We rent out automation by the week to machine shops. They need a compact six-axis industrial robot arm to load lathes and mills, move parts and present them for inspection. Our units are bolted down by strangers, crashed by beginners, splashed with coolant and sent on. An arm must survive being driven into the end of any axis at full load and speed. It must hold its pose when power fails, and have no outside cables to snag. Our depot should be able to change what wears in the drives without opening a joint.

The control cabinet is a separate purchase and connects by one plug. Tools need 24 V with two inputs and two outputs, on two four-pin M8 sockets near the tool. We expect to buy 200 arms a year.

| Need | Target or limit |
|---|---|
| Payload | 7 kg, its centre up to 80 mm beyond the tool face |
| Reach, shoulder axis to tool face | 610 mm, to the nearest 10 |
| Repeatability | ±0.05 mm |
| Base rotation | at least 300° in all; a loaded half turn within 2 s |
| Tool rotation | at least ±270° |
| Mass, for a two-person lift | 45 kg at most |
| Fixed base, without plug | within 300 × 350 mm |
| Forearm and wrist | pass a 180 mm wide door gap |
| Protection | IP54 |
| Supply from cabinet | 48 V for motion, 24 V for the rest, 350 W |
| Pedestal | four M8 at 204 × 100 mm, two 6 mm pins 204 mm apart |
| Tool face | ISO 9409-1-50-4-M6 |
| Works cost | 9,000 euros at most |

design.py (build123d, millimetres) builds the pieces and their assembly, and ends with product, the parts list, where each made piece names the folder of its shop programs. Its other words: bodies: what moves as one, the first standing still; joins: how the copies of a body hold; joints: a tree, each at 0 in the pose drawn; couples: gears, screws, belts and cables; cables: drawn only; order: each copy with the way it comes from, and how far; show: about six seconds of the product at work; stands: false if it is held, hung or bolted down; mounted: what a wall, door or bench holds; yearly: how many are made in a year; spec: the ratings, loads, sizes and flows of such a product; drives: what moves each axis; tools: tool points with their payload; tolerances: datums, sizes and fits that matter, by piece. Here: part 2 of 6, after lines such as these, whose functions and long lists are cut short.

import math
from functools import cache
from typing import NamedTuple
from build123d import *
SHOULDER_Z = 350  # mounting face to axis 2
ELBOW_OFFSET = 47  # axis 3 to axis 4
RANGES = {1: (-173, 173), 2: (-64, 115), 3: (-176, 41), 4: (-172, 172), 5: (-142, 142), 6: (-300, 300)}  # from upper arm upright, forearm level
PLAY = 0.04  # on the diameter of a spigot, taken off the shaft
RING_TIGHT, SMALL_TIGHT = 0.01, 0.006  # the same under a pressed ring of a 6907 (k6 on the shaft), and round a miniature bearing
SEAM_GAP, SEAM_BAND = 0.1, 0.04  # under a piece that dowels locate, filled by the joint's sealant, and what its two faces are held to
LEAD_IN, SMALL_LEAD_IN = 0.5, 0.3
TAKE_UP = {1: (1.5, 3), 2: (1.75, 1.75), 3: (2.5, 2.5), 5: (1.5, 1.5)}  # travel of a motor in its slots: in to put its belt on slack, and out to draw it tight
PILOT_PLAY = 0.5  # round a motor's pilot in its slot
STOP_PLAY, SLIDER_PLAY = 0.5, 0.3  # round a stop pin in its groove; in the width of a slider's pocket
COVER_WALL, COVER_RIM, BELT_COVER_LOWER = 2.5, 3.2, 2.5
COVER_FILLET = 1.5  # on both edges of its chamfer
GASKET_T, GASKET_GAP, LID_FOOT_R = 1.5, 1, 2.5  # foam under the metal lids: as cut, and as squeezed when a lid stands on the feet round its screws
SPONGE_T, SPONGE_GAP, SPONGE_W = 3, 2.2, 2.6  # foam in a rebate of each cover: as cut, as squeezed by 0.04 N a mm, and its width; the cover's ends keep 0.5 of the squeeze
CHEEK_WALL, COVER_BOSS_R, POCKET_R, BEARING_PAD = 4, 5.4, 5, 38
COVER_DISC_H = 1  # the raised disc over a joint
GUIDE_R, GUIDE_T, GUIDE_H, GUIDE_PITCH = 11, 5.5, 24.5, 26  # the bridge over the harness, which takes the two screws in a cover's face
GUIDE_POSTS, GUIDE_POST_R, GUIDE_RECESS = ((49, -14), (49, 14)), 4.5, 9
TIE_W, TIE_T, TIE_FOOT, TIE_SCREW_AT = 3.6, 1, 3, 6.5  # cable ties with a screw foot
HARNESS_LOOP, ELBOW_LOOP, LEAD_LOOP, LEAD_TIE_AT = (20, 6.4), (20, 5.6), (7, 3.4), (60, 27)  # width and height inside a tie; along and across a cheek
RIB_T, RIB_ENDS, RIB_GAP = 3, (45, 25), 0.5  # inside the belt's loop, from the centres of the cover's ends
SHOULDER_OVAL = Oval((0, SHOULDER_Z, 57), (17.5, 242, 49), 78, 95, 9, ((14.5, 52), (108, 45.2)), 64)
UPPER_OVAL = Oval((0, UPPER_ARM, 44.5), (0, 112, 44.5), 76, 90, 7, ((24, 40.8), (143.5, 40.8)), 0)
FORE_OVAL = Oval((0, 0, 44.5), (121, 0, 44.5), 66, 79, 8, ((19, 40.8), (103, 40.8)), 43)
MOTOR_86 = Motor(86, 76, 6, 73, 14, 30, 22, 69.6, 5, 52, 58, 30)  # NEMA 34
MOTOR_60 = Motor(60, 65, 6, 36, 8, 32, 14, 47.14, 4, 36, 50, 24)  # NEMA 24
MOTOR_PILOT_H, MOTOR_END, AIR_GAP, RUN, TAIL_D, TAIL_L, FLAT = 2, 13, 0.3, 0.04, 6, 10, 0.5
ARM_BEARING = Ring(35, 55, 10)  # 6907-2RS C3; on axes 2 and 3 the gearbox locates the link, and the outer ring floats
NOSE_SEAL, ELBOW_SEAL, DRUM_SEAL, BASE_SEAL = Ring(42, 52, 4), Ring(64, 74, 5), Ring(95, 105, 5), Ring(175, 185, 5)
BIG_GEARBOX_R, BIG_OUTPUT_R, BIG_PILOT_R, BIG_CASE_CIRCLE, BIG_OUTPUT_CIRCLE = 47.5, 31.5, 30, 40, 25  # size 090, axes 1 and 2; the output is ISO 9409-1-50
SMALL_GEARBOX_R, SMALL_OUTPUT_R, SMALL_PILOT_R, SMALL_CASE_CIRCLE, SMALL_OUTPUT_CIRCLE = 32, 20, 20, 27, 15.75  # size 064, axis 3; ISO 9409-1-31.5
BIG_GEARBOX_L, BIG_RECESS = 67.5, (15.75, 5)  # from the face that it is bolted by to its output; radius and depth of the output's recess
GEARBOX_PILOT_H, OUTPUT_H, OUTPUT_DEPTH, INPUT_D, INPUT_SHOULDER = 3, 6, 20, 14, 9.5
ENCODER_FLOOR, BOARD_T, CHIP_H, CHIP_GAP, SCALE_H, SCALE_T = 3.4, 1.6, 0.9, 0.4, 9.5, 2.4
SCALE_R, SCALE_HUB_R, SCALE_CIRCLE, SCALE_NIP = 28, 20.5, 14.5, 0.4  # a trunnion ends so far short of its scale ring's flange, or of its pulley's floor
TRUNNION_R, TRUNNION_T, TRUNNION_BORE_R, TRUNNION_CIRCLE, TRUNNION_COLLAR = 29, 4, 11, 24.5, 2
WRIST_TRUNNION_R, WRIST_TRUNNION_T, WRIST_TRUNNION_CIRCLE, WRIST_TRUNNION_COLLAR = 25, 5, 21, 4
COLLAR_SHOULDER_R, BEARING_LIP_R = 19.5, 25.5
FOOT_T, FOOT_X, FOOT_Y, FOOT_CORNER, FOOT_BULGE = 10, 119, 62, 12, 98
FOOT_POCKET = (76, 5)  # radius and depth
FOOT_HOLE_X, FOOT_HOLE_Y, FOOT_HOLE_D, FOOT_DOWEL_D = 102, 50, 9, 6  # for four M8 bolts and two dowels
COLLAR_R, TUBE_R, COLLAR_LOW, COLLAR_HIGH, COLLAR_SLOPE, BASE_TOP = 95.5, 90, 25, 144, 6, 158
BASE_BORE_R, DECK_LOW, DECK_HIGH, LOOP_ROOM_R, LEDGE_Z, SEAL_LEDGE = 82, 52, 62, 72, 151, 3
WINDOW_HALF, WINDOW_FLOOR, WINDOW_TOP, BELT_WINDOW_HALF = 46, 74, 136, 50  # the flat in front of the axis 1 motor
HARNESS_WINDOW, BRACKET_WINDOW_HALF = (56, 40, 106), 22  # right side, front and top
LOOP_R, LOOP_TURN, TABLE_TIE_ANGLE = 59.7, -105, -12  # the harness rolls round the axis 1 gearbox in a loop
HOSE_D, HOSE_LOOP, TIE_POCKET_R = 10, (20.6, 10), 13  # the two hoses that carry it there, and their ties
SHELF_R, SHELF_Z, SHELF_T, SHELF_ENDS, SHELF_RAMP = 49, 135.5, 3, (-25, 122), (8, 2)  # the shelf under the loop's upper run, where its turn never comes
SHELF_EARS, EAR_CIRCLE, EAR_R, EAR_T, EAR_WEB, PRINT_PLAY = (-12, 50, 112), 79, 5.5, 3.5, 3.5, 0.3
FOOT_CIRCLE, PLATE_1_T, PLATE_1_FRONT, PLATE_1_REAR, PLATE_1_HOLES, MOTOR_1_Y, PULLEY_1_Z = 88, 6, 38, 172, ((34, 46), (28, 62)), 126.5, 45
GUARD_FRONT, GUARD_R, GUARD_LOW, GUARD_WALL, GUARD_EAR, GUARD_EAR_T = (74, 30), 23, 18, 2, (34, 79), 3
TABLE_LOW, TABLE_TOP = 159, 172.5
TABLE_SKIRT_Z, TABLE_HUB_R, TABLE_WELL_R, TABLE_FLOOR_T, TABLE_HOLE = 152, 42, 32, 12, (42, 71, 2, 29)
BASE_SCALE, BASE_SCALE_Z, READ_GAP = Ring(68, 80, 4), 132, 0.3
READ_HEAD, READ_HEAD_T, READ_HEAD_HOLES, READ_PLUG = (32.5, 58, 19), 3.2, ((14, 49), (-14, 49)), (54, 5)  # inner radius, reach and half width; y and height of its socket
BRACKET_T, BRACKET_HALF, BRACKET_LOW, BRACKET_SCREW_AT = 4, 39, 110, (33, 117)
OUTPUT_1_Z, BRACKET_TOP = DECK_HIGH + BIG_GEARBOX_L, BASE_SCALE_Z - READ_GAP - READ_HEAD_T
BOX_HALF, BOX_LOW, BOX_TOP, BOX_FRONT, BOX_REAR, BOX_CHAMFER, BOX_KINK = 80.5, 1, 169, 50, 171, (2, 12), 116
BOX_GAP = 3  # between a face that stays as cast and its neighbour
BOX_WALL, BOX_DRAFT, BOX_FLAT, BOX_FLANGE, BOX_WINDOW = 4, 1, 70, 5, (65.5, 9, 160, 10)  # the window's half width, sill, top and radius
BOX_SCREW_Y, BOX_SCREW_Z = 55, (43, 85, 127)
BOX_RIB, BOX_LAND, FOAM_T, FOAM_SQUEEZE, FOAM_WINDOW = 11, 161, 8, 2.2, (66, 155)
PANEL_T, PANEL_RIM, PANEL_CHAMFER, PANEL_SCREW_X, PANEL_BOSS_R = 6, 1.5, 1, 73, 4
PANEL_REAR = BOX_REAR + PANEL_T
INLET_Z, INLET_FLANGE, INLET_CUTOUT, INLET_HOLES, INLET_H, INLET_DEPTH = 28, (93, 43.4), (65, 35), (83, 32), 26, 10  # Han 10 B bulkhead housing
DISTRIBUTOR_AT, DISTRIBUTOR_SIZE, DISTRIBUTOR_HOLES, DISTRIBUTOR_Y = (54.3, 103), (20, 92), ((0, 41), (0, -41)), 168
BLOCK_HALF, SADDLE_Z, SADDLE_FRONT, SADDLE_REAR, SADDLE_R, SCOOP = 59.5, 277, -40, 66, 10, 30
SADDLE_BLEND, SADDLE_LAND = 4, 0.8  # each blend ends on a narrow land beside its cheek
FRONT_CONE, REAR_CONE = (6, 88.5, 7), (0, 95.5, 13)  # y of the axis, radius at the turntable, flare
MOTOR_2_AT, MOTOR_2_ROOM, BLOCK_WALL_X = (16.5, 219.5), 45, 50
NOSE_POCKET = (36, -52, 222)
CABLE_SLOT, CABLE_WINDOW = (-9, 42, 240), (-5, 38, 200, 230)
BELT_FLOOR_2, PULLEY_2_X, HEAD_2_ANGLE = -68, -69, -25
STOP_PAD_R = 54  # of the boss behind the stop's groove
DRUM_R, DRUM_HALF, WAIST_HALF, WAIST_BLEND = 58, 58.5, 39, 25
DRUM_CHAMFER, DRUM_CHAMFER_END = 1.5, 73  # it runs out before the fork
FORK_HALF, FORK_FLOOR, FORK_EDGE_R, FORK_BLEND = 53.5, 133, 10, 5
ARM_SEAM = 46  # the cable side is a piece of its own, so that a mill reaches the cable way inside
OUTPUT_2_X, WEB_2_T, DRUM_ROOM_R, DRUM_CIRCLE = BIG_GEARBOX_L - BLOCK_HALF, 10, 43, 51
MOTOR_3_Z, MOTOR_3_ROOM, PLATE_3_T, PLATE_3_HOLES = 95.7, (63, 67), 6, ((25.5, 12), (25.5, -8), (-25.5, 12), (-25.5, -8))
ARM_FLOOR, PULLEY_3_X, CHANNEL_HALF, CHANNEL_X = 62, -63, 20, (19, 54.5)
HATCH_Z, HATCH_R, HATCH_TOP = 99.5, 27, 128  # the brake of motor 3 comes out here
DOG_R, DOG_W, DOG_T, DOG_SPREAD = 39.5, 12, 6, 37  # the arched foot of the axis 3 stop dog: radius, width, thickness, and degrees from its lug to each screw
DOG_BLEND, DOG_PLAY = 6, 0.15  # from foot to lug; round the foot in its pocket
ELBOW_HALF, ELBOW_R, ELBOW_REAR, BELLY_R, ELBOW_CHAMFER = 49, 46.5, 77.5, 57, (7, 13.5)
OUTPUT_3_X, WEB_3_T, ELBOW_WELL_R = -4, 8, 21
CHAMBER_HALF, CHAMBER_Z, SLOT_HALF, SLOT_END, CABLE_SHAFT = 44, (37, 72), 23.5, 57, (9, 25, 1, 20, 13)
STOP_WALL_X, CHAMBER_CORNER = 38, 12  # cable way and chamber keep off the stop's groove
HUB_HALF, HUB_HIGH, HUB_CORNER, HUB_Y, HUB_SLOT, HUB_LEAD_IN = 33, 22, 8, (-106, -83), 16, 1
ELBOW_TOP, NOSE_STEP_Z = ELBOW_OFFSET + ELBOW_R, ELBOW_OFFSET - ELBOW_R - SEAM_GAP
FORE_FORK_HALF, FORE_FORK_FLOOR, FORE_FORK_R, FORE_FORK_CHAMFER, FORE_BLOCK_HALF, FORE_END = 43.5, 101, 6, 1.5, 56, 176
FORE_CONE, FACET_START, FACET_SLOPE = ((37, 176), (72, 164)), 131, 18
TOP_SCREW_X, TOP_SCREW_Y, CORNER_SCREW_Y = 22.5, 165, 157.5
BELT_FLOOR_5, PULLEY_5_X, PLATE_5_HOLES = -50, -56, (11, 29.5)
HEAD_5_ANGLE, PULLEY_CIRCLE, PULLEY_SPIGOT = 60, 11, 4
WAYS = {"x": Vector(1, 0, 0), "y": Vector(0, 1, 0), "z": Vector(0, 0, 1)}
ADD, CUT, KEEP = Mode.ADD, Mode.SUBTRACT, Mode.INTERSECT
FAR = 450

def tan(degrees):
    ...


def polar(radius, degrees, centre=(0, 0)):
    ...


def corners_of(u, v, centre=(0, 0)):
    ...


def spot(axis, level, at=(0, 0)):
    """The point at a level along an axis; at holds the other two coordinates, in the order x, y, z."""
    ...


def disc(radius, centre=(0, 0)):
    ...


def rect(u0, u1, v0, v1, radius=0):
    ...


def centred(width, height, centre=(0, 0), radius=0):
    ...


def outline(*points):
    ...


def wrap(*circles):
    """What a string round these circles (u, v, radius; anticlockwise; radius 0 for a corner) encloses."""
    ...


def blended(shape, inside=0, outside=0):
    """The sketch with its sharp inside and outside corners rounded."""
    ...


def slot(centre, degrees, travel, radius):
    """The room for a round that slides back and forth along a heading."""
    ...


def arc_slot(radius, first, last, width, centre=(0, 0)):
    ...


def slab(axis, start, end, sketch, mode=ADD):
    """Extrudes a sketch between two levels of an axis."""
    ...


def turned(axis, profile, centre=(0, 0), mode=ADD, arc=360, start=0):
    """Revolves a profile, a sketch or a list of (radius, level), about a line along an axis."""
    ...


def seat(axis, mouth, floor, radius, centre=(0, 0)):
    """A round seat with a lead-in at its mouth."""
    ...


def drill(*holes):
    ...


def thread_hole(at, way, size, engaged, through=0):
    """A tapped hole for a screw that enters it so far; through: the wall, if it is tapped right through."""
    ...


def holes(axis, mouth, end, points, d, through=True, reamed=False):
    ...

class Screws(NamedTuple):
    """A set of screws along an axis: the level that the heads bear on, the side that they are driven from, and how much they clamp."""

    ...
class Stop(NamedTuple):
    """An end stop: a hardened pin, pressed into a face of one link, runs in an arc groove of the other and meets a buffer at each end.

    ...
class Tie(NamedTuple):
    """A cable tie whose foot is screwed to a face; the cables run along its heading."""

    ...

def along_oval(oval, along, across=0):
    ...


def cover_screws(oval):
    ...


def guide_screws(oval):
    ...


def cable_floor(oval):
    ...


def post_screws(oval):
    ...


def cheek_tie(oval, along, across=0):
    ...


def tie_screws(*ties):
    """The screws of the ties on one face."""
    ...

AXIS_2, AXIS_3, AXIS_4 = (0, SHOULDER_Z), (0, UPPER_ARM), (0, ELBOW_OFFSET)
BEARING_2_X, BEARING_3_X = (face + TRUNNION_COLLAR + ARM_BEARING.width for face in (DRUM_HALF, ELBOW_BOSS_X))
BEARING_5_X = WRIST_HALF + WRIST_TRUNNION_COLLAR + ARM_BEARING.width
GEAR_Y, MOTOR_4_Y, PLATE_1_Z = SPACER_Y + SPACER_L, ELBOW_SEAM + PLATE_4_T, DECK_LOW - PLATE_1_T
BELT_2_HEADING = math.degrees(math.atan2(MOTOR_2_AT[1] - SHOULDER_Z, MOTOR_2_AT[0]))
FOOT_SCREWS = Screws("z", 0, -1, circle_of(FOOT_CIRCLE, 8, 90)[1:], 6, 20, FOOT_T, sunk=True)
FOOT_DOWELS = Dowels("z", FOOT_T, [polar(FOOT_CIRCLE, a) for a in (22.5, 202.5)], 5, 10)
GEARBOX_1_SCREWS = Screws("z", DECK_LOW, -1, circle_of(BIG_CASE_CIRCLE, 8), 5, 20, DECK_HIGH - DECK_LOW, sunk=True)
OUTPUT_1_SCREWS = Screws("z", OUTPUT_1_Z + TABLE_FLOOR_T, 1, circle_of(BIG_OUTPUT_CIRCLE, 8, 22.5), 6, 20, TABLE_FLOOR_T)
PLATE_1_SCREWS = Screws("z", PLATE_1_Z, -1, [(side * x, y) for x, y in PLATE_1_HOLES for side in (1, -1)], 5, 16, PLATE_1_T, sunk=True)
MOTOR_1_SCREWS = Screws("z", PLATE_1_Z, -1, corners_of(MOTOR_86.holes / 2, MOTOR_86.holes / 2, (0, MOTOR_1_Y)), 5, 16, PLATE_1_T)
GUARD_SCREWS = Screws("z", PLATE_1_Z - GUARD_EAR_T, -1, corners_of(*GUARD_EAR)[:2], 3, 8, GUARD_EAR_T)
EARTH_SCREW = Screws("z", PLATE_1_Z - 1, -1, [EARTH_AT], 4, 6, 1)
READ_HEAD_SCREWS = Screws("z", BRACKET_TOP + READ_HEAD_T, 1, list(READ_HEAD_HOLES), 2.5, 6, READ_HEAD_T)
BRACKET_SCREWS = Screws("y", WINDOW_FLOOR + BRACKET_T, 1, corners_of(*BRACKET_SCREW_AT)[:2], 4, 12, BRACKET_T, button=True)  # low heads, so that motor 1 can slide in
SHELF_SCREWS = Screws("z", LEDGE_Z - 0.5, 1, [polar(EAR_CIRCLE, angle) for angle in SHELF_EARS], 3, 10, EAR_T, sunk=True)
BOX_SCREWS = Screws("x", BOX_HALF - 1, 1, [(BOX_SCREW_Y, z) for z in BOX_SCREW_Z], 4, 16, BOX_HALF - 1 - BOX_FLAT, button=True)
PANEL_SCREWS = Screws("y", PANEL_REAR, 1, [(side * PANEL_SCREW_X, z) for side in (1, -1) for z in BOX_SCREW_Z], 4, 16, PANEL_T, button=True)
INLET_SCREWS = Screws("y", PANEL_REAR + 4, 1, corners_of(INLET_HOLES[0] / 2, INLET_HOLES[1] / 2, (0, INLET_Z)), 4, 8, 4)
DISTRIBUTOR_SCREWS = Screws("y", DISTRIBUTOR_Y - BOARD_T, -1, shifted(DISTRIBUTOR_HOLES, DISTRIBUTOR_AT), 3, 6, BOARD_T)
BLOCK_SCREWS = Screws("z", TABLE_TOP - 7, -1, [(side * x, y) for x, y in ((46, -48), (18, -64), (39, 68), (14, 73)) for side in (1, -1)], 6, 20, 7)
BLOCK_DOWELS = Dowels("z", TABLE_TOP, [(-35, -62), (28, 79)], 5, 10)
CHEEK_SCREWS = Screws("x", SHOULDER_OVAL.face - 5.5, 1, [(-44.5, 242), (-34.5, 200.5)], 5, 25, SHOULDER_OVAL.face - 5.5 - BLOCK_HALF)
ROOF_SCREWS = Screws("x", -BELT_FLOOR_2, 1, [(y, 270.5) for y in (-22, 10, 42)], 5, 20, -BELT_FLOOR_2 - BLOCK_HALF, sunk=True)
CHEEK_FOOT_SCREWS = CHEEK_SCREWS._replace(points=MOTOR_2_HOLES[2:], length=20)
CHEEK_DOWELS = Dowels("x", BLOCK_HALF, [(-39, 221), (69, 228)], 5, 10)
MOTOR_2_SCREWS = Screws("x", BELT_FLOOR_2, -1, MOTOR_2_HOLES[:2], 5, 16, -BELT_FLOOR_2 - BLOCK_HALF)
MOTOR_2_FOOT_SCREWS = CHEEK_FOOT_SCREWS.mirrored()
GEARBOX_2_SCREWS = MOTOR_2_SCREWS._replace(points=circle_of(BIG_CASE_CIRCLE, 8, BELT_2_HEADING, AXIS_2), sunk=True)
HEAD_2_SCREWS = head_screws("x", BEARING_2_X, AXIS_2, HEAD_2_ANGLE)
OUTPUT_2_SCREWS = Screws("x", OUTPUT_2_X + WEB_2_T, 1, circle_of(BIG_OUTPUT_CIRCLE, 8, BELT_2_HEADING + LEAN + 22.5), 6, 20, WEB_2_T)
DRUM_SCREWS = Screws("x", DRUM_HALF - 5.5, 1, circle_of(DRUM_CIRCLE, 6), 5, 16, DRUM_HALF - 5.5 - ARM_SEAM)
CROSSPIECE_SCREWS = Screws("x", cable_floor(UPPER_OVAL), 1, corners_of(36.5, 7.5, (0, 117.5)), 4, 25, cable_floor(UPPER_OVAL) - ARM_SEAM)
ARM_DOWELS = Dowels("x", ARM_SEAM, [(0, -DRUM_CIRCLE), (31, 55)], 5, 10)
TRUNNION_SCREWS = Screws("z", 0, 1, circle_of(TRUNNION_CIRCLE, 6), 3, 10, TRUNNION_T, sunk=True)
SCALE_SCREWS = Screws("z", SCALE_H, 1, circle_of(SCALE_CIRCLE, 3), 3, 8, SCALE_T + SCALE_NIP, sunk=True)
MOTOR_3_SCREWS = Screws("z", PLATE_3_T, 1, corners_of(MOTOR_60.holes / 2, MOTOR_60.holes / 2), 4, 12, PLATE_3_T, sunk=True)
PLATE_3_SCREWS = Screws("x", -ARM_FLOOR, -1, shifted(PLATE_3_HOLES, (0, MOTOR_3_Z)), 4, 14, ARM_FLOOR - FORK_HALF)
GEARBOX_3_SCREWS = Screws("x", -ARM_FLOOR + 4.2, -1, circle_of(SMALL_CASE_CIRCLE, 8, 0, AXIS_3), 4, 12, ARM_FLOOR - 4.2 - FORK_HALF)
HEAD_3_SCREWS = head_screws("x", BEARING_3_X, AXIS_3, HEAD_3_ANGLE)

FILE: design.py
# What the buffers take at full load and speed, with the rotor and the arm's weight; 95 Shore A counts as 70 MPa, 70 Shore D as 200:
#   axis 1: 29 J in 22 mm. Axis 2: 6 J and 88 N m in 4 mm or 5.4 degrees, where the links meet after 7. Axis 3: 10 J and 36 N m in 6.6 mm or 10 degrees, where they meet after 26.
STOPS = {
    1: Stop("z", LEDGE_Z, 1, 80.5, -90, 8, 20.5, 13, RANGES[1], (70, 12, 10), slider=40),
    2: Stop("x", DRUM_HALF, 1, 43, 150, 16, 24, DRUM_HALF - ARM_SEAM, RANGES[2], (18, 16, 10), AXIS_2, shore="70 Shore D"),
    3: Stop("x", FORK_HALF, -1, 36.5, -90, 10, DOG_T + 13, DOG_T, [-end for end in RANGES[3][::-1]], (32, 10, 12), pivot=AXIS_3, shore="70 Shore D"),
    4: Stop("y", FORE_END, 1, 32, -90, 4, 10.7, 7, RANGES[4], (14, 7, 5.5), slider=12),
    5: Stop("x", -FORE_FORK_HALF, 1, 31.5, 0, 5, 18, BEARING_5_X - FORE_FORK_HALF, RANGES[5], (12, 6, 4)),
}
DOG_SCREWS = Screws("x", FORK_HALF, -1, [polar(DOG_R, STOPS[3].angle + way * DOG_SPREAD, AXIS_3) for way in (-1, 1)], 4, 12, DOG_T, sunk=True)
HARNESS_TIES = {  # one on each side of every joint that the harness crosses
    "Base": Tie("z", DECK_HIGH, 1, (LOOP_R, 0), -90),
    "Turntable": Tie("z", TABLE_SKIRT_Z + TIE_FOOT, -1, polar(LOOP_R, TABLE_TIE_ANGLE), TABLE_TIE_ANGLE - 90),
    "Shoulder": cheek_tie(SHOULDER_OVAL, 96),
    "Upper arm": cheek_tie(UPPER_OVAL, 130),
    "Elbow": Tie("z", CHAMBER_Z[0], 1, (12, 25), 90),
    "Forearm": cheek_tie(FORE_OVAL, 80, -27),
}
CHEEKS = {"Shoulder": SHOULDER_OVAL, "Upper arm": UPPER_OVAL, "Forearm": FORE_OVAL}
LEAD_TIES = {link: cheek_tie(oval, *LEAD_TIE_AT) for link, oval in CHEEKS.items()}  # they hold an encoder's two leads beside its plugs
TIE_SCREWS = {link: tie_screws(tie, *([LEAD_TIES[link]] if link in CHEEKS else [])) for link, tie in HARNESS_TIES.items()}


def corner_screw_seats():
    """The four screws through the forearm's facets: where each head lies, and the way in."""
    facet = (CORNER_SCREW_Y - FACET_START) * tan(FACET_SLOPE)
    reach = (FORE_BLOCK_HALF + FORE_OVAL.first[2] - facet - (HUB_HALF + HUB_HIGH - 2 * HUB_CORNER)) / math.sqrt(2) - 1.2
    ways = [Vector(a, 0, b).normalized() for a, b in corners_of(1, 1)]
    return [(spot("y", CORNER_SCREW_Y, p) + way * reach, -way, reach - HUB_CORNER) for p, way in zip(corners_of(HUB_HALF - HUB_CORNER, HUB_HIGH - HUB_CORNER), ways)]


# ================================================================ base
def foot_outline(grow=0):
    ends = [(*p, FOOT_CORNER + grow) for p in corners_of(FOOT_X - FOOT_CORNER, FOOT_Y - FOOT_CORNER)]
    return wrap(ends[0], (0, 0, FOOT_BULGE + grow), ends[1], ends[2], (0, 0, FOOT_BULGE + grow), ends[3])


def base_skin(grow=0):
    """The outside of the base housing, from the foot up, as (radius, level)."""
    return [(COLLAR_R + grow, FOOT_T), (COLLAR_R + grow, COLLAR_LOW + grow / 2), (TUBE_R + grow, COLLAR_LOW + COLLAR_SLOPE + grow / 2), (TUBE_R + grow, COLLAR_HIGH - COLLAR_SLOPE - grow / 2), (COLLAR_R + grow, COLLAR_HIGH - grow / 2)]


def make_foot_plate():
    with BuildPart() as foot:
        slab("z", 0, FOOT_T, foot_outline())
        holes("z", 0, FOOT_T, corners_of(FOOT_HOLE_X, FOOT_HOLE_Y), FOOT_HOLE_D)
        holes("z", FOOT_T, 0, [(FOOT_HOLE_X, 0), (-FOOT_HOLE_X, 0)], FOOT_DOWEL_D, reamed=True)
        slab("z", FOOT_T - FOOT_POCKET[1], FOOT_T, disc(FOOT_POCKET[0]), CUT)
        FOOT_SCREWS.clear()
        FOOT_DOWELS.ream(-1)
    return foot.part


def base_housing_profile():
    seal_r, seal_z = BASE_SEAL.outside / 2, BASE_TOP - LEAD_IN - BASE_SEAL.width
    inside = [(seal_r + LEAD_IN, BASE_TOP), (seal_r, BASE_TOP - LEAD_IN), (seal_r, seal_z), (seal_r - SEAL_LEDGE, seal_z), (seal_r - SEAL_LEDGE, LEDGE_Z), (LOOP_ROOM_R + LEAD_IN, LEDGE_Z), (LOOP_ROOM_R, LEDGE_Z - LEAD_IN),
              (LOOP_ROOM_R, DECK_HIGH), (BIG_PILOT_R + LEAD_IN, DECK_HIGH), (BIG_PILOT_R, DECK_HIGH - LEAD_IN), (BIG_PILOT_R, DECK_LOW), (BASE_BORE_R, DECK_LOW), (BASE_BORE_R, FOOT_T)]
    return [*base_skin(), (COLLAR_R, BASE_TOP - LEAD_IN), (COLLAR_R - LEAD_IN, BASE_TOP), *inside]


def shelf_ears(play=0):
    """The ears that hang the loop's shelf from the ledge, or with play their pockets."""
    radius, top = EAR_R + play, LEDGE_Z if play else SHELF_SCREWS.level
    for angle, screw in zip(SHELF_EARS, SHELF_SCREWS.points):
        web = polar(LOOP_ROOM_R + EAR_WEB - EAR_R, angle)
        slab("z", SHELF_Z - play, top, disc(radius, web), CUT if play else ADD)
        slab("z", SHELF_SCREWS.level - EAR_T, top, wrap((*web, radius), (*screw, radius)), CUT if play else ADD)


def make_base_housing():
    side, front, top = HARNESS_WINDOW
    with BuildPart() as housing:  # the gearbox stands on its deck, and the harness rolls round the gearbox in a loop
        turned("z", base_housing_profile())
        slab("y", WINDOW_FLOOR, FAR, rect(-WINDOW_HALF, WINDOW_HALF, -FAR, WINDOW_TOP, 6), CUT)  # room for the motor
        slab("y", front, FAR, rect(-BELT_WINDOW_HALF, BELT_WINDOW_HALF, -FAR, DECK_LOW, 6), CUT)  # for its plate and the belt
        slab("y", front, FAR, rect(-BRACKET_WINDOW_HALF, side, DECK_HIGH, top, 6), CUT)  # for the harness
        slab("y", front, FAR, rect(-BRACKET_WINDOW_HALF, BRACKET_WINDOW_HALF, DECK_HIGH, WINDOW_TOP, 6), CUT)  # for the encoder's read head
        STOPS[1].pocket()
        shelf_ears(PRINT_PLAY)
        SHELF_SCREWS.tap()
        for screws in (BOX_SCREWS, BOX_SCREWS.mirrored()):
            for p in screws.points:
                slab("x", screws.side * BOX_FLAT, screws.side * FAR, rect(BOX_FRONT - BOX_GAP, TUBE_R, p[1] - BOX_RIB / 2 - BOX_GAP, p[1] + BOX_RIB / 2 + BOX_GAP, 5), CUT)  # flats for the rear box
            screws.tap()
        FOOT_SCREWS.tap()
        FOOT_DOWELS.ream(1, tight=True)
        GEARBOX_1_SCREWS.clear()
        for screws in (PLATE_1_SCREWS, TIE_SCREWS["Base"]):
            screws.tap(through=DECK_HIGH - DECK_LOW)
        BRACKET_SCREWS.tap(through=12)
    return housing.part


def make_loop_guide():
    (first, last), (run, drop), top, rim = SHELF_ENDS, SHELF_RAMP, SHELF_Z + SHELF_T, LOOP_ROOM_R - PRINT_PLAY
    with BuildPart() as shelf:  # it carries the hoses of the loop over the read head, and has a ramp at each end
        turned("z", tube(SHELF_R, rim, SHELF_Z, top), arc=last - first, start=first)
        for angle, way in ((first, 1), (last, -1)):
            add(Rot(0, 0, angle) * slab("x", 0, FAR, outline((0, top), (0, top - drop), (way * run, top)), Mode.PRIVATE), mode=CUT)
        shelf_ears()
        slab("z", top, LEDGE_Z, disc(rim), CUT)
        SHELF_SCREWS.clear()
    return shelf.part


def box_outline(y, inset=0, blunt=0):
    """The rear box across its depth: it tapers for the draft, and its chamfers grow toward the rear, the lower ones from a kink on."""
    taper, (small, large) = (y - BOX_FRONT) * tan(BOX_DRAFT) + inset, BOX_CHAMFER
    upper, lower = (small + (large - small) * max(y - start, 0) / (BOX_REAR - start) + 0.6 * blunt for start in (BOX_FRONT, BOX_KINK))
    half, low, high = BOX_HALF - taper, BOX_LOW + taper, BOX_TOP - taper
    side = [(half - lower, low), (half, low + lower), (half, high - upper), (half - upper, high)]
    return outline(*side, *((-x, z) for x, z in side[::-1]))


def box_loft(front, rear, inset=0, blunt=0, mode=ADD):
    return loft([Pos(0, y, 0) * (Plane.XZ * box_outline(y, inset, blunt)) for y in (front, BOX_KINK, rear)], ruled=True, mode=mode)


def box_window():
    half, sill, top, radius = BOX_WINDOW
    return rect(-half, half, sill, top, radius)


def rear_box_casting():
    """The box before it is milled, with stock on the ribs that its screws go through."""
    with BuildPart() as room:
        box_loft(BOX_FRONT, BOX_REAR - BOX_FLANGE, BOX_WALL)
        fillet(room.edges().group_by(Axis.Y)[-1], 2)
    with BuildPart() as box:
        box_loft(BOX_FRONT, BOX_REAR)
        add(room.part - slab("z", BOX_LAND, BOX_TOP, disc(COLLAR_R + BOX_GAP + BOX_WALL), Mode.PRIVATE), mode=CUT)  # leaves a land for the foam
        turned("z", [(0, FOOT_T), *base_skin(BOX_GAP), (COLLAR_R + BOX_GAP, TABLE_TOP), (0, TABLE_TOP)], mode=CUT)
        slab("z", -1, FOOT_T + BOX_GAP, foot_outline(BOX_GAP), CUT)
        for side, z in ((side, z) for side in (1, -1) for z in BOX_SCREW_Z):  # ribs
            ends = [(y, (y - BOX_FRONT) * tan(BOX_DRAFT)) for y in (BOX_FRONT, BOX_REAR - 1)]
            loft([Pos(0, y, 0) * (Plane.XZ * rect(side * (BOX_FLAT - 1.5), side * (BOX_HALF - 1 - draft), z - BOX_RIB / 2 - draft, z + BOX_RIB / 2 + draft)) for y, draft in ends], ruled=True)
    return box.part


def make_rear_box():
    with BuildPart() as box:
        add(rear_box_casting())
        slab("y", BOX_REAR - BOX_FLANGE, BOX_REAR, box_window(), CUT)
        for screws in (BOX_SCREWS, BOX_SCREWS.mirrored()):
            for y, z in screws.points:
                slab("y", BOX_FRONT, y + 9, rect(0, screws.side * BOX_FLAT, z - 8, z + 8), CUT)
            screws.clear(recess=BOX_HALF - abs(screws.level))
        PANEL_SCREWS.tap()
    return box.part


def panel_pocket():
    """The hollow of the rear panel, with a boss left for each screw."""
    with BuildSketch() as pocket:
        add(box_outline(BOX_REAR, PANEL_RIM + POCKET_R) - [disc(PANEL_BOSS_R + POCKET_R, p) for p in PANEL_SCREWS.points])
        offset(amount=POCKET_R)
    return pocket.sketch


def make_rear_panel():
    floor = BOX_REAR + SPONGE_GAP
    with BuildPart() as panel:  # it carries inlet and distribution board, and is wired while it hangs on the service loops
        slab("y", BOX_REAR, PANEL_REAR, box_outline(BOX_REAR))
        chamfer(panel.edges().group_by(Axis.Y)[-1], PANEL_CHAMFER)
        slab("y", BOX_REAR, floor, panel_pocket(), CUT)
        for p in DISTRIBUTOR_SCREWS.points:
            slab("y", DISTRIBUTOR_Y, floor, disc(3.5, p))
        slab("y", floor, PANEL_REAR, centred(*INLET_CUTOUT, (0, INLET_Z), 3), CUT)
        PANEL_SCREWS.clear()
        INLET_SCREWS.tap(through=PANEL_REAR - floor)
        DISTRIBUTOR_SCREWS.tap()
    return panel.part


def make_rear_panel_gasket():
    return sponge(panel_pocket(), box_window())


def make_axis_1_motor_plate():
    half = MOTOR_86.frame / 2
    with BuildPart() as plate:  # the motor slides in its slots to tension the belt
        slab("z", PLATE_1_Z, DECK_LOW, rect(-half, half, PLATE_1_FRONT, PLATE_1_REAR, 3))
        slab("z", 0, DECK_LOW, slot((0, MOTOR_1_Y), 90, TAKE_UP[1], MOTOR_86.pilot / 2 + PILOT_PLAY), CUT)
        PLATE_1_SCREWS.clear()
        MOTOR_1_SCREWS.slots(90, TAKE_UP[1])
        for screws in (EARTH_SCREW, GUARD_SCREWS):
            screws.tap(through=PLATE_1_T)
    return plate.part


def make_belt_guard():
    front, half = GUARD_FRONT
    skin, room = (wrap((0, front, half - inset), (0, MOTOR_1_Y, GUARD_R - inset)) for inset in (0, GUARD_WALL))
    with BuildPart() as guard:  # it keeps the leads in the rear box off the belt and the motor's pulley
        slab("z", GUARD_LOW, PLATE_1_Z, skin & rect(-FAR, FAR, front, FAR))
        slab("z", GUARD_SCREWS.level, PLATE_1_Z, wrap(*((*p, GUARD_EAR[1] - front) for p in GUARD_SCREWS.points)))
        slab("z", GUARD_LOW + GUARD_WALL, PLATE_1_Z, room, CUT)
        GUARD_SCREWS.clear()
    return guard.part


def make_read_head_bracket():
    half, flange = READ_HEAD[2], rect(-BRACKET_HALF, BRACKET_HALF, WINDOW_FLOOR, WINDOW_FLOOR + BRACKET_T)
    with BuildPart() as bracket:  # its slots set the gap between read head and scale ring
        slab("z", BRACKET_LOW, BRACKET_TOP, flange)
        slab("z", BRACKET_TOP - BRACKET_T, BRACKET_TOP, blended(flange + rect(-half, half, BASE_SCALE.outside / 2, WINDOW_FLOOR + 1), inside=3))
        holes("z", BRACKET_TOP, BRACKET_TOP - BRACKET_T, [(0, READ_PLUG[0])], 11)
        BRACKET_SCREWS.slots(90)
        READ_HEAD_SCREWS.tap(through=BRACKET_T)
    return bracket.part

def turntable_profile():
    spigot, tip, hub, land, shoulder = BIG_RECESS[0] - PLAY / 2, OUTPUT_1_Z - BIG_RECESS[1] + 1, BASE_SCALE.bore / 2, BASE_SEAL.bore / 2, BASE_SCALE_Z + BASE_SCALE.width
    return [(0, tip), (spigot - LEAD_IN, tip), (spigot, tip + LEAD_IN), (spigot, OUTPUT_1_Z), (BIG_OUTPUT_R, OUTPUT_1_Z), (BIG_OUTPUT_R, BASE_SCALE_Z), (hub - LEAD_IN, BASE_SCALE_Z), (hub, BASE_SCALE_Z + LEAD_IN),
            (hub, shoulder), (TABLE_HUB_R, shoulder), (TABLE_HUB_R, TABLE_SKIRT_Z), (land - 0.7, TABLE_SKIRT_Z), (land, TABLE_SKIRT_Z + 2), (land, TABLE_LOW),
            (COLLAR_R - LEAD_IN, TABLE_LOW), (COLLAR_R, TABLE_LOW + LEAD_IN), (COLLAR_R, TABLE_TOP - LEAD_IN), (COLLAR_R - LEAD_IN, TABLE_TOP),
            (TABLE_WELL_R + LEAD_IN, TABLE_TOP), (TABLE_WELL_R, TABLE_TOP - LEAD_IN), (TABLE_WELL_R, OUTPUT_1_SCREWS.level), (0, OUTPUT_1_SCREWS.level)]


def make_turntable():
    with BuildPart() as table:  # the gearbox's own taper roller bearings carry it
        turned("z", turntable_profile())
        slab("z", TABLE_SKIRT_Z, TABLE_TOP, rect(*TABLE_HOLE, 7), CUT)  # for the harness
        slab("z", TABLE_SKIRT_Z, HARNESS_TIES["Turntable"].level, disc(TIE_POCKET_R, HARNESS_TIES["Turntable"].at), CUT)  # for the foot of its tie
        STOPS[1].groove()
        OUTPUT_1_SCREWS.clear()
        BLOCK_SCREWS.clear(recess=BLOCK_SCREWS.level - TABLE_SKIRT_Z)
        BLOCK_DOWELS.ream(-1, tight=True)
        TIE_SCREWS["Turntable"].tap()
    return table.part


def stop_slider(stop):
    inner, outer = (stop.radius + way * (stop.buffer[1] - SLIDER_PLAY) / 2 for way in (-1, 1))
    with BuildPart() as slider:
        turned("z", tube(inner, outer, -stop.seat, 0), arc=stop.degrees(stop.slider), start=-stop.degrees(stop.slider) / 2)
        slab("z", 0, stop.length - stop.seat, disc(stop.d / 2, (stop.radius, 0)))
    return slider.part


def make_base_stop_slider():
    return stop_slider(STOPS[1])


def make_forearm_stop_slider():
    return stop_slider(STOPS[4])


# ================================================================ cheeks and covers
def oval_outline(oval, inset=0):
    return wrap(*((u, v, r - inset) for u, v, r in (oval.first, oval.second)))


def oval_pocket(oval, start=-FAR, pad=0, grow=0):
    """The hollow of a cheek, from a point of its centre line on, with a boss left for each cover screw and a pad round the joint."""
    beyond = outline(*(along_oval(oval, *p) for p in corners_of(FAR, FAR, (start + POCKET_R + FAR, 0))))
    bosses = [disc(COVER_BOSS_R + POCKET_R, p) for p in cover_screws(oval).points] + [disc(pad + POCKET_R, oval.first[:2])] * (pad > 0)
    with BuildSketch() as pocket:
        add((oval_outline(oval, CHEEK_WALL + POCKET_R) & beyond) - bosses)
        offset(amount=POCKET_R + grow)
    return pocket.sketch


def cable_cheek(link, bearing_face, head, pad=0):
    """The cable side of a fork: the pocket with the floor for the encoder board, and the threads for cover, guide and ties."""
    oval, level = CHEEKS[link], bearing_face + ENCODER_FLOOR
    slab("x", level, oval.face, oval_pocket(oval), CUT)
    slab("x", cable_floor(oval), level, oval_pocket(oval, BEARING_PAD, pad), CUT)
    for screws in (head, cover_screws(oval), post_screws(oval), TIE_SCREWS[link]):
        screws.tap()


def cover_shell(oval, inset):
    """A cover's outside, or with an inset the room inside it."""
    height = oval.top - oval.face - COVER_RIM - 1
    with BuildPart() as shell:
        slab("x", oval.face, oval.top - inset, oval_outline(oval, 0.3 + inset))
        top = shell.faces().sort_by(Axis.X)[-1]
        chamfer(top.edges(), oval.chamfer - 0.3 - inset * 0.5, height - inset * 0.7, reference=top)
        if not inset:
            levels = shell.edges().group_by(Axis.X)
            fillet(levels[-1] + levels[-3], COVER_FILLET)
    return shell.part


def cover(oval, belt_floor=None, raised=False):
    """A cable cover; or a belt cover, whose rib keeps a hand's push off the belt. Skirt and screw bosses seat on the cheek, and so set the foam's squeeze."""
    oval = oval._replace(top=oval.top - BELT_COVER_LOWER) if belt_floor else oval
    screws = cover_screws(oval)
    with BuildPart() as shell:
        add(cover_shell(oval, 0))
        if raised:
            radius = oval.first[2] - oval.chamfer - COVER_DISC_H
            turned("x", [(0, oval.top), (radius, oval.top), (radius - COVER_DISC_H, oval.top + COVER_DISC_H), (0, oval.top + COVER_DISC_H)], oval.first[:2])
        add(cover_shell(oval, COVER_WALL) & slab("x", oval.face, oval.top, oval_pocket(oval), Mode.PRIVATE), mode=CUT)
        slab("x", oval.face, oval.face + SPONGE_GAP, oval_pocket(oval, grow=SPONGE_W), CUT)  # rebate for the foam
        for (along, across), way in ((s, w) for s in oval.screws for w in (1, -1)):  # notches for the screw heads, open to the rim
            slab("x", screws.level, oval.top + COVER_DISC_H, wrap((*along_oval(oval, along, way * across), 3.1), (*along_oval(oval, along, way * (across + 8)), 3.1)), CUT)
        screws.clear()
        if not belt_floor:
            guide_screws(oval).clear()
        else:
            ends = RIB_ENDS[0], math.dist(oval.first[:2], oval.second[:2]) - RIB_ENDS[1]
            slab("x", belt_floor + RIB_GAP, oval.top - 1, wrap(*((*along_oval(oval, along), RIB_T / 2) for along in ends)))
            mirror(about=Plane.YZ, mode=Mode.REPLACE)
    return shell.part


def make_shoulder_belt_cover():
    return cover(SHOULDER_OVAL, -BELT_FLOOR_2, raised=True)


def make_shoulder_cable_cover():
    return cover(SHOULDER_OVAL, raised=True)


def make_upper_arm_belt_cover():
    return cover(UPPER_OVAL, ARM_FLOOR)


def make_upper_arm_cable_cover():
    return cover(UPPER_OVAL)


def make_forearm_belt_cover():
    return cover(FORE_OVAL, -BELT_FLOOR_5, raised=True)


def make_forearm_cable_cover():
    return cover(FORE_OVAL)


def gasket(outer, inner, points):
    with BuildPart() as seal:
        slab("z", 0, GASKET_T, outer - inner)
        holes("z", GASKET_T, 0, points, 2 * LID_FOOT_R)
    return seal.part


def sponge(outer, inner):
    with BuildPart() as seal:
        slab("z", 0, SPONGE_T, outer - inner)
    return seal.part


def oval_gasket(oval):
    return sponge(oval_pocket(oval, grow=SPONGE_W), oval_pocket(oval))


def make_shoulder_gasket():
    return oval_gasket(SHOULDER_OVAL)


def make_upper_arm_gasket():
    return oval_gasket(UPPER_OVAL)


def make_forearm_gasket():
    return oval_gasket(FORE_OVAL)


def make_cable_guide():
    with BuildPart() as guide:  # it stands on the cheek, and stays there when the cover comes off
        for p in GUIDE_POSTS:
            slab("z", -GUIDE_H, 0, disc(GUIDE_POST_R, p))
        slab("z", -GUIDE_T, 0, wrap((0, 0, GUIDE_R), *((*p, GUIDE_POST_R) for p in GUIDE_POSTS)))
        Screws("z", -GUIDE_RECESS, 1, GUIDE_POSTS, 3, 20, GUIDE_H - GUIDE_RECESS).clear(recess=GUIDE_RECESS)
        drill(*(thread_hole(Vector(k * GUIDE_PITCH, 0, 0), -WAYS["z"], 4, 0, GUIDE_T) for k in (0, 1)))
    return guide.part


# ================================================================ shoulder
def shoulder_profile(top):
    """The shoulder from the side: its front and back slope up from the turntable."""
    low, high = ((SADDLE_Z - z) * tan(SCOOP) for z in (TABLE_TOP, top))
    return outline((SADDLE_FRONT - low, TABLE_TOP), (SADDLE_REAR + low, TABLE_TOP), (SADDLE_REAR + high, top), (SADDLE_FRONT - high, top))


def shoulder_cones():
    """Front and back of the shoulder flare out from the turntable."""
    for (y, radius, flare), start in ((FRONT_CONE, 180), (REAR_CONE, 0)):
        turned("z", [(radius, TABLE_TOP), (FAR, TABLE_TOP), (FAR, FAR), (radius + (FAR - TABLE_TOP) * tan(flare), FAR)], (0, y), CUT, 180, start)


def make_shoulder_block():
    front, rear, roof = MOTOR_2_AT[0] - MOTOR_2_ROOM, MOTOR_2_AT[0] + MOTOR_2_ROOM, MOTOR_2_AT[1] + MOTOR_2_ROOM
    saddle = shoulder_profile(SADDLE_Z)
    with BuildPart() as gap:
        slab("x", SADDLE_LAND - BLOCK_HALF, BLOCK_HALF - SADDLE_LAND, rect(-FAR, FAR, roof, SHOULDER_Z) - saddle.faces()[0].fillet_2d(SADDLE_R, saddle.vertices().group_by(Axis.Y)[-1]))
        fillet([e for e in gap.edges() if abs(e.center().X) > 1 and roof + 0.1 < e.center().Z < SADDLE_Z + 0.1], SADDLE_BLEND)
    with BuildPart() as block:
        slab("x", -BLOCK_HALF, BLOCK_HALF, shoulder_profile(SADDLE_Z + SADDLE_BLEND))
        add(gap.part, mode=CUT)
        shoulder_cones()
        slab("z", TABLE_TOP, roof, rect(-FAR, BLOCK_WALL_X, front, rear, 10), CUT)  # room for the axis 2 motor
        slab("z", TABLE_TOP, NOSE_POCKET[2], rect(-NOSE_POCKET[0], NOSE_POCKET[0], NOSE_POCKET[1], 0, 10), CUT)
        slab("z", TABLE_TOP, CABLE_SLOT[2], rect(0, FAR, *CABLE_SLOT[:2]), CUT)
        BLOCK_SCREWS.tap()
        BLOCK_DOWELS.ream(1)
        CHEEK_FOOT_SCREWS.tap(through=BLOCK_HALF - BLOCK_WALL_X + 7)
        for side, flip in ((1, lambda s: s), (-1, lambda s: s.mirrored())):
            flip(CHEEK_SCREWS).tap()
            flip(ROOF_SCREWS).tap()
            flip(CHEEK_DOWELS).ream(-side, tight=True)
    return block.part


def shoulder_cheek(side):
    slab("x", side * BLOCK_HALF, side * SHOULDER_OVAL.face, blended(shoulder_profile(SHOULDER_Z) + oval_outline(SHOULDER_OVAL), inside=12))
    shoulder_cones()
    slab("z", TABLE_TOP, TABLE_TOP + SEAM_GAP, disc(FAR), CUT)  # its dowels locate it, so its foot stays off the turntable


def make_shoulder_belt_cheek():
    with BuildPart() as cheek:
        shoulder_cheek(-1)
        slab("x", -SHOULDER_OVAL.face, BELT_FLOOR_2, oval_pocket(SHOULDER_OVAL), CUT)
        seat("x", -BLOCK_HALF, BELT_FLOOR_2, BIG_PILOT_R, AXIS_2)
        slab("x", -BLOCK_HALF, -BLOCK_HALF - MOTOR_PILOT_H - 0.5, slot(MOTOR_2_AT, BELT_2_HEADING, TAKE_UP[2], MOTOR_86.pilot / 2 + PILOT_PLAY), CUT)
        slab("x", -BLOCK_HALF, BELT_FLOOR_2, disc(20.5, MOTOR_2_AT), CUT)  # lets the motor's pulley through
        GEARBOX_2_SCREWS.clear()
        for screws in (MOTOR_2_SCREWS, MOTOR_2_FOOT_SCREWS):  # the motor slides in its slots to tension the belt
            screws.slots(BELT_2_HEADING, TAKE_UP[2])
        for p in MOTOR_2_FOOT_SCREWS.points:
            slab("x", MOTOR_2_FOOT_SCREWS.level, -SHOULDER_OVAL.face, disc(6, p), CUT)
        CHEEK_SCREWS.mirrored().clear(recess=SHOULDER_OVAL.face - CHEEK_SCREWS.level)
        ROOF_SCREWS.mirrored().clear()
        CHEEK_DOWELS.mirrored().ream(-1)
        cover_screws(SHOULDER_OVAL).mirrored().tap()
    return cheek.part


def make_shoulder_cable_cheek():
    with BuildPart() as cheek:
        shoulder_cheek(1)
        cable_cheek("Shoulder", BEARING_2_X, HEAD_2_SCREWS, STOP_PAD_R)
        seat("x", BLOCK_HALF, BEARING_2_X + ENCODER_FLOOR, ARM_BEARING.outside / 2, AXIS_2)  # right through, for a floating ring
        slab("x", BLOCK_HALF, SHOULDER_OVAL.face, rect(*CABLE_WINDOW, 10), CUT)
        STOPS[2].groove()
        CHEEK_SCREWS.clear(recess=SHOULDER_OVAL.face - CHEEK_SCREWS.level)
        CHEEK_FOOT_SCREWS.clear(recess=SHOULDER_OVAL.face - CHEEK_SCREWS.level, wide=12)
        ROOF_SCREWS.clear()
        CHEEK_DOWELS.ream(1)
    return cheek.part


# ================================================================ upper arm
def upper_arm_skin(start, end):
    """The drum, the waist and the fork, between two levels across the arm."""
    low, radius = UPPER_OVAL.second[1:]
    waist = blended(disc(DRUM_R) + rect(-WAIST_HALF, WAIST_HALF, 0, low) + oval_outline(UPPER_OVAL), inside=WAIST_BLEND)
    with BuildPart() as fork:
        slab("x", -FORK_HALF, FORK_HALF, rect(-80, 80, low - 10, FAR) - rect(-radius - 1, radius + 1, 0, FORK_FLOOR, FORK_EDGE_R))
        fillet([e for e in fork.edges() if abs(abs(e.center().X) - FORK_HALF) < 0.01 and abs(e.center().Y) < radius + 2 and e.center().Z < FORK_FLOOR + 1], FORK_BLEND)
    with BuildPart() as drum:
        flare = rect(-2 * DRUM_R, 2 * DRUM_R, DRUM_CHAMFER_END + WAIST_BLEND, FAR)
        slab("x", -DRUM_HALF, DRUM_HALF, blended(disc(DRUM_R) + rect(-WAIST_HALF, WAIST_HALF, 0, low) + flare, inside=WAIST_BLEND))
        chamfer(drum.edges().group_by(Axis.X)[0] + drum.edges().group_by(Axis.X)[-1], DRUM_CHAMFER)
    add(slab("x", max(start, -DRUM_HALF), min(end, DRUM_HALF), waist, Mode.PRIVATE) & drum.part)
    slab("x", start, end, oval_outline(UPPER_OVAL))
    add(fork.part, mode=CUT)


def make_upper_arm():
    face = OUTPUT_2_X - OUTPUT_H + 2
    with BuildPart() as arm:
        upper_arm_skin(-UPPER_OVAL.face, ARM_SEAM)
        slab("x", -UPPER_OVAL.face, -ARM_FLOOR, oval_pocket(UPPER_OVAL), CUT)
        slab("x", -DRUM_HALF, face, disc(BIG_GEARBOX_R + 1), CUT)  # the axis 2 gearbox lies in the drum
        seat("x", -DRUM_HALF, -DRUM_HALF + DRUM_SEAL.width + LEAD_IN, DRUM_SEAL.outside / 2)
        seat("x", face, OUTPUT_2_X, BIG_OUTPUT_R)
        slab("x", OUTPUT_2_X + WEB_2_T, ARM_SEAM, disc(DRUM_ROOM_R), CUT)
        slab("x", -FORK_HALF, ARM_SEAM, centred(*MOTOR_3_ROOM, (0, MOTOR_3_Z), 10), CUT)  # the axis 3 motor lies in the crosspiece
        slab("x", CHANNEL_X[0], ARM_SEAM, rect(-CHANNEL_HALF, CHANNEL_HALF, 0, MOTOR_3_Z), CUT)
        slab("x", -ARM_FLOOR, -FORK_HALF, disc(20, (0, MOTOR_3_Z)), CUT)
        seat("x", -FORK_HALF, -ARM_FLOOR, SMALL_PILOT_R, AXIS_3)
        OUTPUT_2_SCREWS.clear()
        DRUM_SCREWS.tap()
        CROSSPIECE_SCREWS.tap()
        ARM_DOWELS.ream(-1, tight=True)
        PLATE_3_SCREWS.slots(-90, TAKE_UP[3])  # the motor's plate slides in them to tension the belt
        GEARBOX_3_SCREWS.clear(recess=ARM_FLOOR + GEARBOX_3_SCREWS.level)
        cover_screws(UPPER_OVAL).mirrored().tap()
    return arm.part


def trunnion_seat(face, screws, radius, thickness, side=1, through=0):
    """The recess for a trunnion's flange, and the threads for its screws."""
    seat("x", side * face, side * (face - thickness), radius)
    screws._replace(axis="x", level=side * (face + screws.level), side=side).tap(through)


def dog_foot(play=0):
    """The foot of the axis 3 stop dog, or with play its pocket."""
    stop = STOPS[3]
    arch = arc_slot(DOG_R, stop.angle - DOG_SPREAD, stop.angle + DOG_SPREAD, DOG_W + 2 * play, AXIS_3)
    return blended(arch + disc(stop.d / 2 + play, polar(stop.radius, stop.angle, AXIS_3)), inside=DOG_BLEND - play)


def make_elbow_stop_dog():
    stop = STOPS[3]
    with BuildPart() as dog:  # the ends of its pocket take the blow, and its screws the tilt
        slab("x", stop.face, stop.face + DOG_T, dog_foot())
        slab("x", stop.face, stop.face + stop.seat - stop.length, disc(stop.d / 2, polar(stop.radius, stop.angle, AXIS_3)))
        DOG_SCREWS.clear()
    return dog.part


def make_upper_arm_side():
    with BuildPart() as side:
        upper_arm_skin(ARM_SEAM, UPPER_OVAL.face)
        cable_cheek("Upper arm", BEARING_3_X, HEAD_3_SCREWS)
        seat("x", FORK_HALF, BEARING_3_X + ENCODER_FLOOR, ARM_BEARING.outside / 2, AXIS_3)  # right through, for a floating ring
        slab("x", ARM_SEAM, CHANNEL_X[1], rect(-CHANNEL_HALF, CHANNEL_HALF, DRUM_ROOM_R - 3, HATCH_Z, 8) + disc(HATCH_R, (0, MOTOR_3_Z)), CUT)  # cable way
        slab("x", ARM_SEAM, cable_floor(UPPER_OVAL), wrap((0, HATCH_Z, HATCH_R), (0, HATCH_TOP - CHANNEL_HALF, CHANNEL_HALF)), CUT)
        slab("x", ARM_SEAM, DRUM_HALF, disc(ELBOW_WELL_R), CUT)
        trunnion_seat(DRUM_HALF, TRUNNION_SCREWS, TRUNNION_R, TRUNNION_T, through=DRUM_HALF - TRUNNION_T - ARM_SEAM)
        STOPS[2].ream()
        slab("x", FORK_HALF, FORK_HALF + DOG_T, dog_foot(DOG_PLAY), CUT)
        DOG_SCREWS.tap(through=BEARING_3_X + ENCODER_FLOOR - FORK_HALF - DOG_T)
        DRUM_SCREWS.clear(recess=DRUM_HALF - DRUM_SCREWS.level)
        CROSSPIECE_SCREWS.clear()
        ARM_DOWELS.ream(1)
    return side.part


def trunnion_profile(radius, thickness, collar, bore, end):
    """A flanged stub shaft for a 6907 bearing; its flange's outer face is level 0."""
    flange, shaft = radius - PLAY / 2, (ARM_BEARING.bore + RING_TIGHT) / 2
    inside = [(bore + LEAD_IN, end), (bore, end - LEAD_IN), (bore, 2 - thickness), (bore + 2, -thickness)] if bore else [(0, end), (0, -thickness)]
    return [(flange - LEAD_IN, -thickness), (flange, LEAD_IN - thickness), (flange, 0), (COLLAR_SHOULDER_R, 0), (COLLAR_SHOULDER_R, collar), (shaft, collar), (shaft, end - LEAD_IN), (shaft - LEAD_IN, end), *inside]


TRUNNION_END = SCALE_SCREWS.level - SCALE_SCREWS.grip  # beyond the bearing
ARM_TRUNNION = trunnion_profile(TRUNNION_R, TRUNNION_T, TRUNNION_COLLAR, TRUNNION_BORE_R, TRUNNION_COLLAR + ARM_BEARING.width + TRUNNION_END)
WRIST_TRUNNION = trunnion_profile(WRIST_TRUNNION_R, WRIST_TRUNNION_T, WRIST_TRUNNION_COLLAR, TRUNNION_BORE_R, WRIST_TRUNNION_COLLAR + ARM_BEARING.width + TRUNNION_END)
DRIVE_TRUNNION = trunnion_profile(WRIST_TRUNNION_R, WRIST_TRUNNION_T, WRIST_TRUNNION_COLLAR, 0, WRIST_TRUNNION_COLLAR + ARM_BEARING.width + PULLEY_SPIGOT - SCALE_NIP)


def make_arm_trunnion():
    with BuildPart() as trunnion:
        turned("z", ARM_TRUNNION)
        TRUNNION_SCREWS.clear()
        SCALE_SCREWS._replace(level=TRUNNION_COLLAR + ARM_BEARING.width + SCALE_H).tap()
    return trunnion.part


def make_axis_3_motor_plate():
    with BuildPart() as plate:
        slab("z", 0, PLATE_3_T, centred(MOTOR_60.frame, MOTOR_60.frame, radius=7))
        seat("z", 0, PLATE_3_T, MOTOR_60.pilot / 2)
        MOTOR_3_SCREWS.clear()
        drill(*(thread_hole(spot("z", PLATE_3_T, (u, -v)), -WAYS["z"], PLATE_3_SCREWS.size, 0, PLATE_3_T) for u, v in PLATE_3_HOLES))
    return plate.part


# ================================================================ elbow
def elbow_skin(start, end):
    """The elbow between two levels along the forearm: a side profile whose chamfer grows toward the rear."""
    small, large = ELBOW_CHAMFER
    grow, corner = large + 2, 3
    side_face = ((ELBOW_REAR, ELBOW_OFFSET, ELBOW_R - large), (small - BELLY_R + corner, ELBOW_TOP - small - corner, corner), (0, 0, BELLY_R - small))
    with BuildPart() as chamfered:
        slab("x", -ELBOW_HALF, ELBOW_HALF, wrap(*((y, z, radius + grow) for y, z, radius in side_face)))
        chamfer(chamfered.edges().group_by(Axis.X)[0] + chamfered.edges().group_by(Axis.X)[-1], grow)
    slab("x", -ELBOW_HALF, ELBOW_HALF, wrap((ELBOW_REAR, ELBOW_OFFSET, ELBOW_R), (-BELLY_R, ELBOW_TOP, 0), (0, 0, BELLY_R)) & rect(start, end, -FAR, FAR))
    add(chamfered.part, mode=KEEP)


def elbow_chamber():
    """The hollow along the elbow, across axis 4."""
    low, high = CHAMBER_Z
    room = outline((-CHAMBER_HALF, low), (CHAMBER_HALF - CHAMBER_CORNER, low), (CHAMBER_HALF, low + CHAMBER_CORNER), (CHAMBER_HALF, high), (-CHAMBER_HALF, high))
    return blended(room + rect(-SLOT_HALF, SLOT_HALF, low, ELBOW_TOP - 4), outside=6.5)
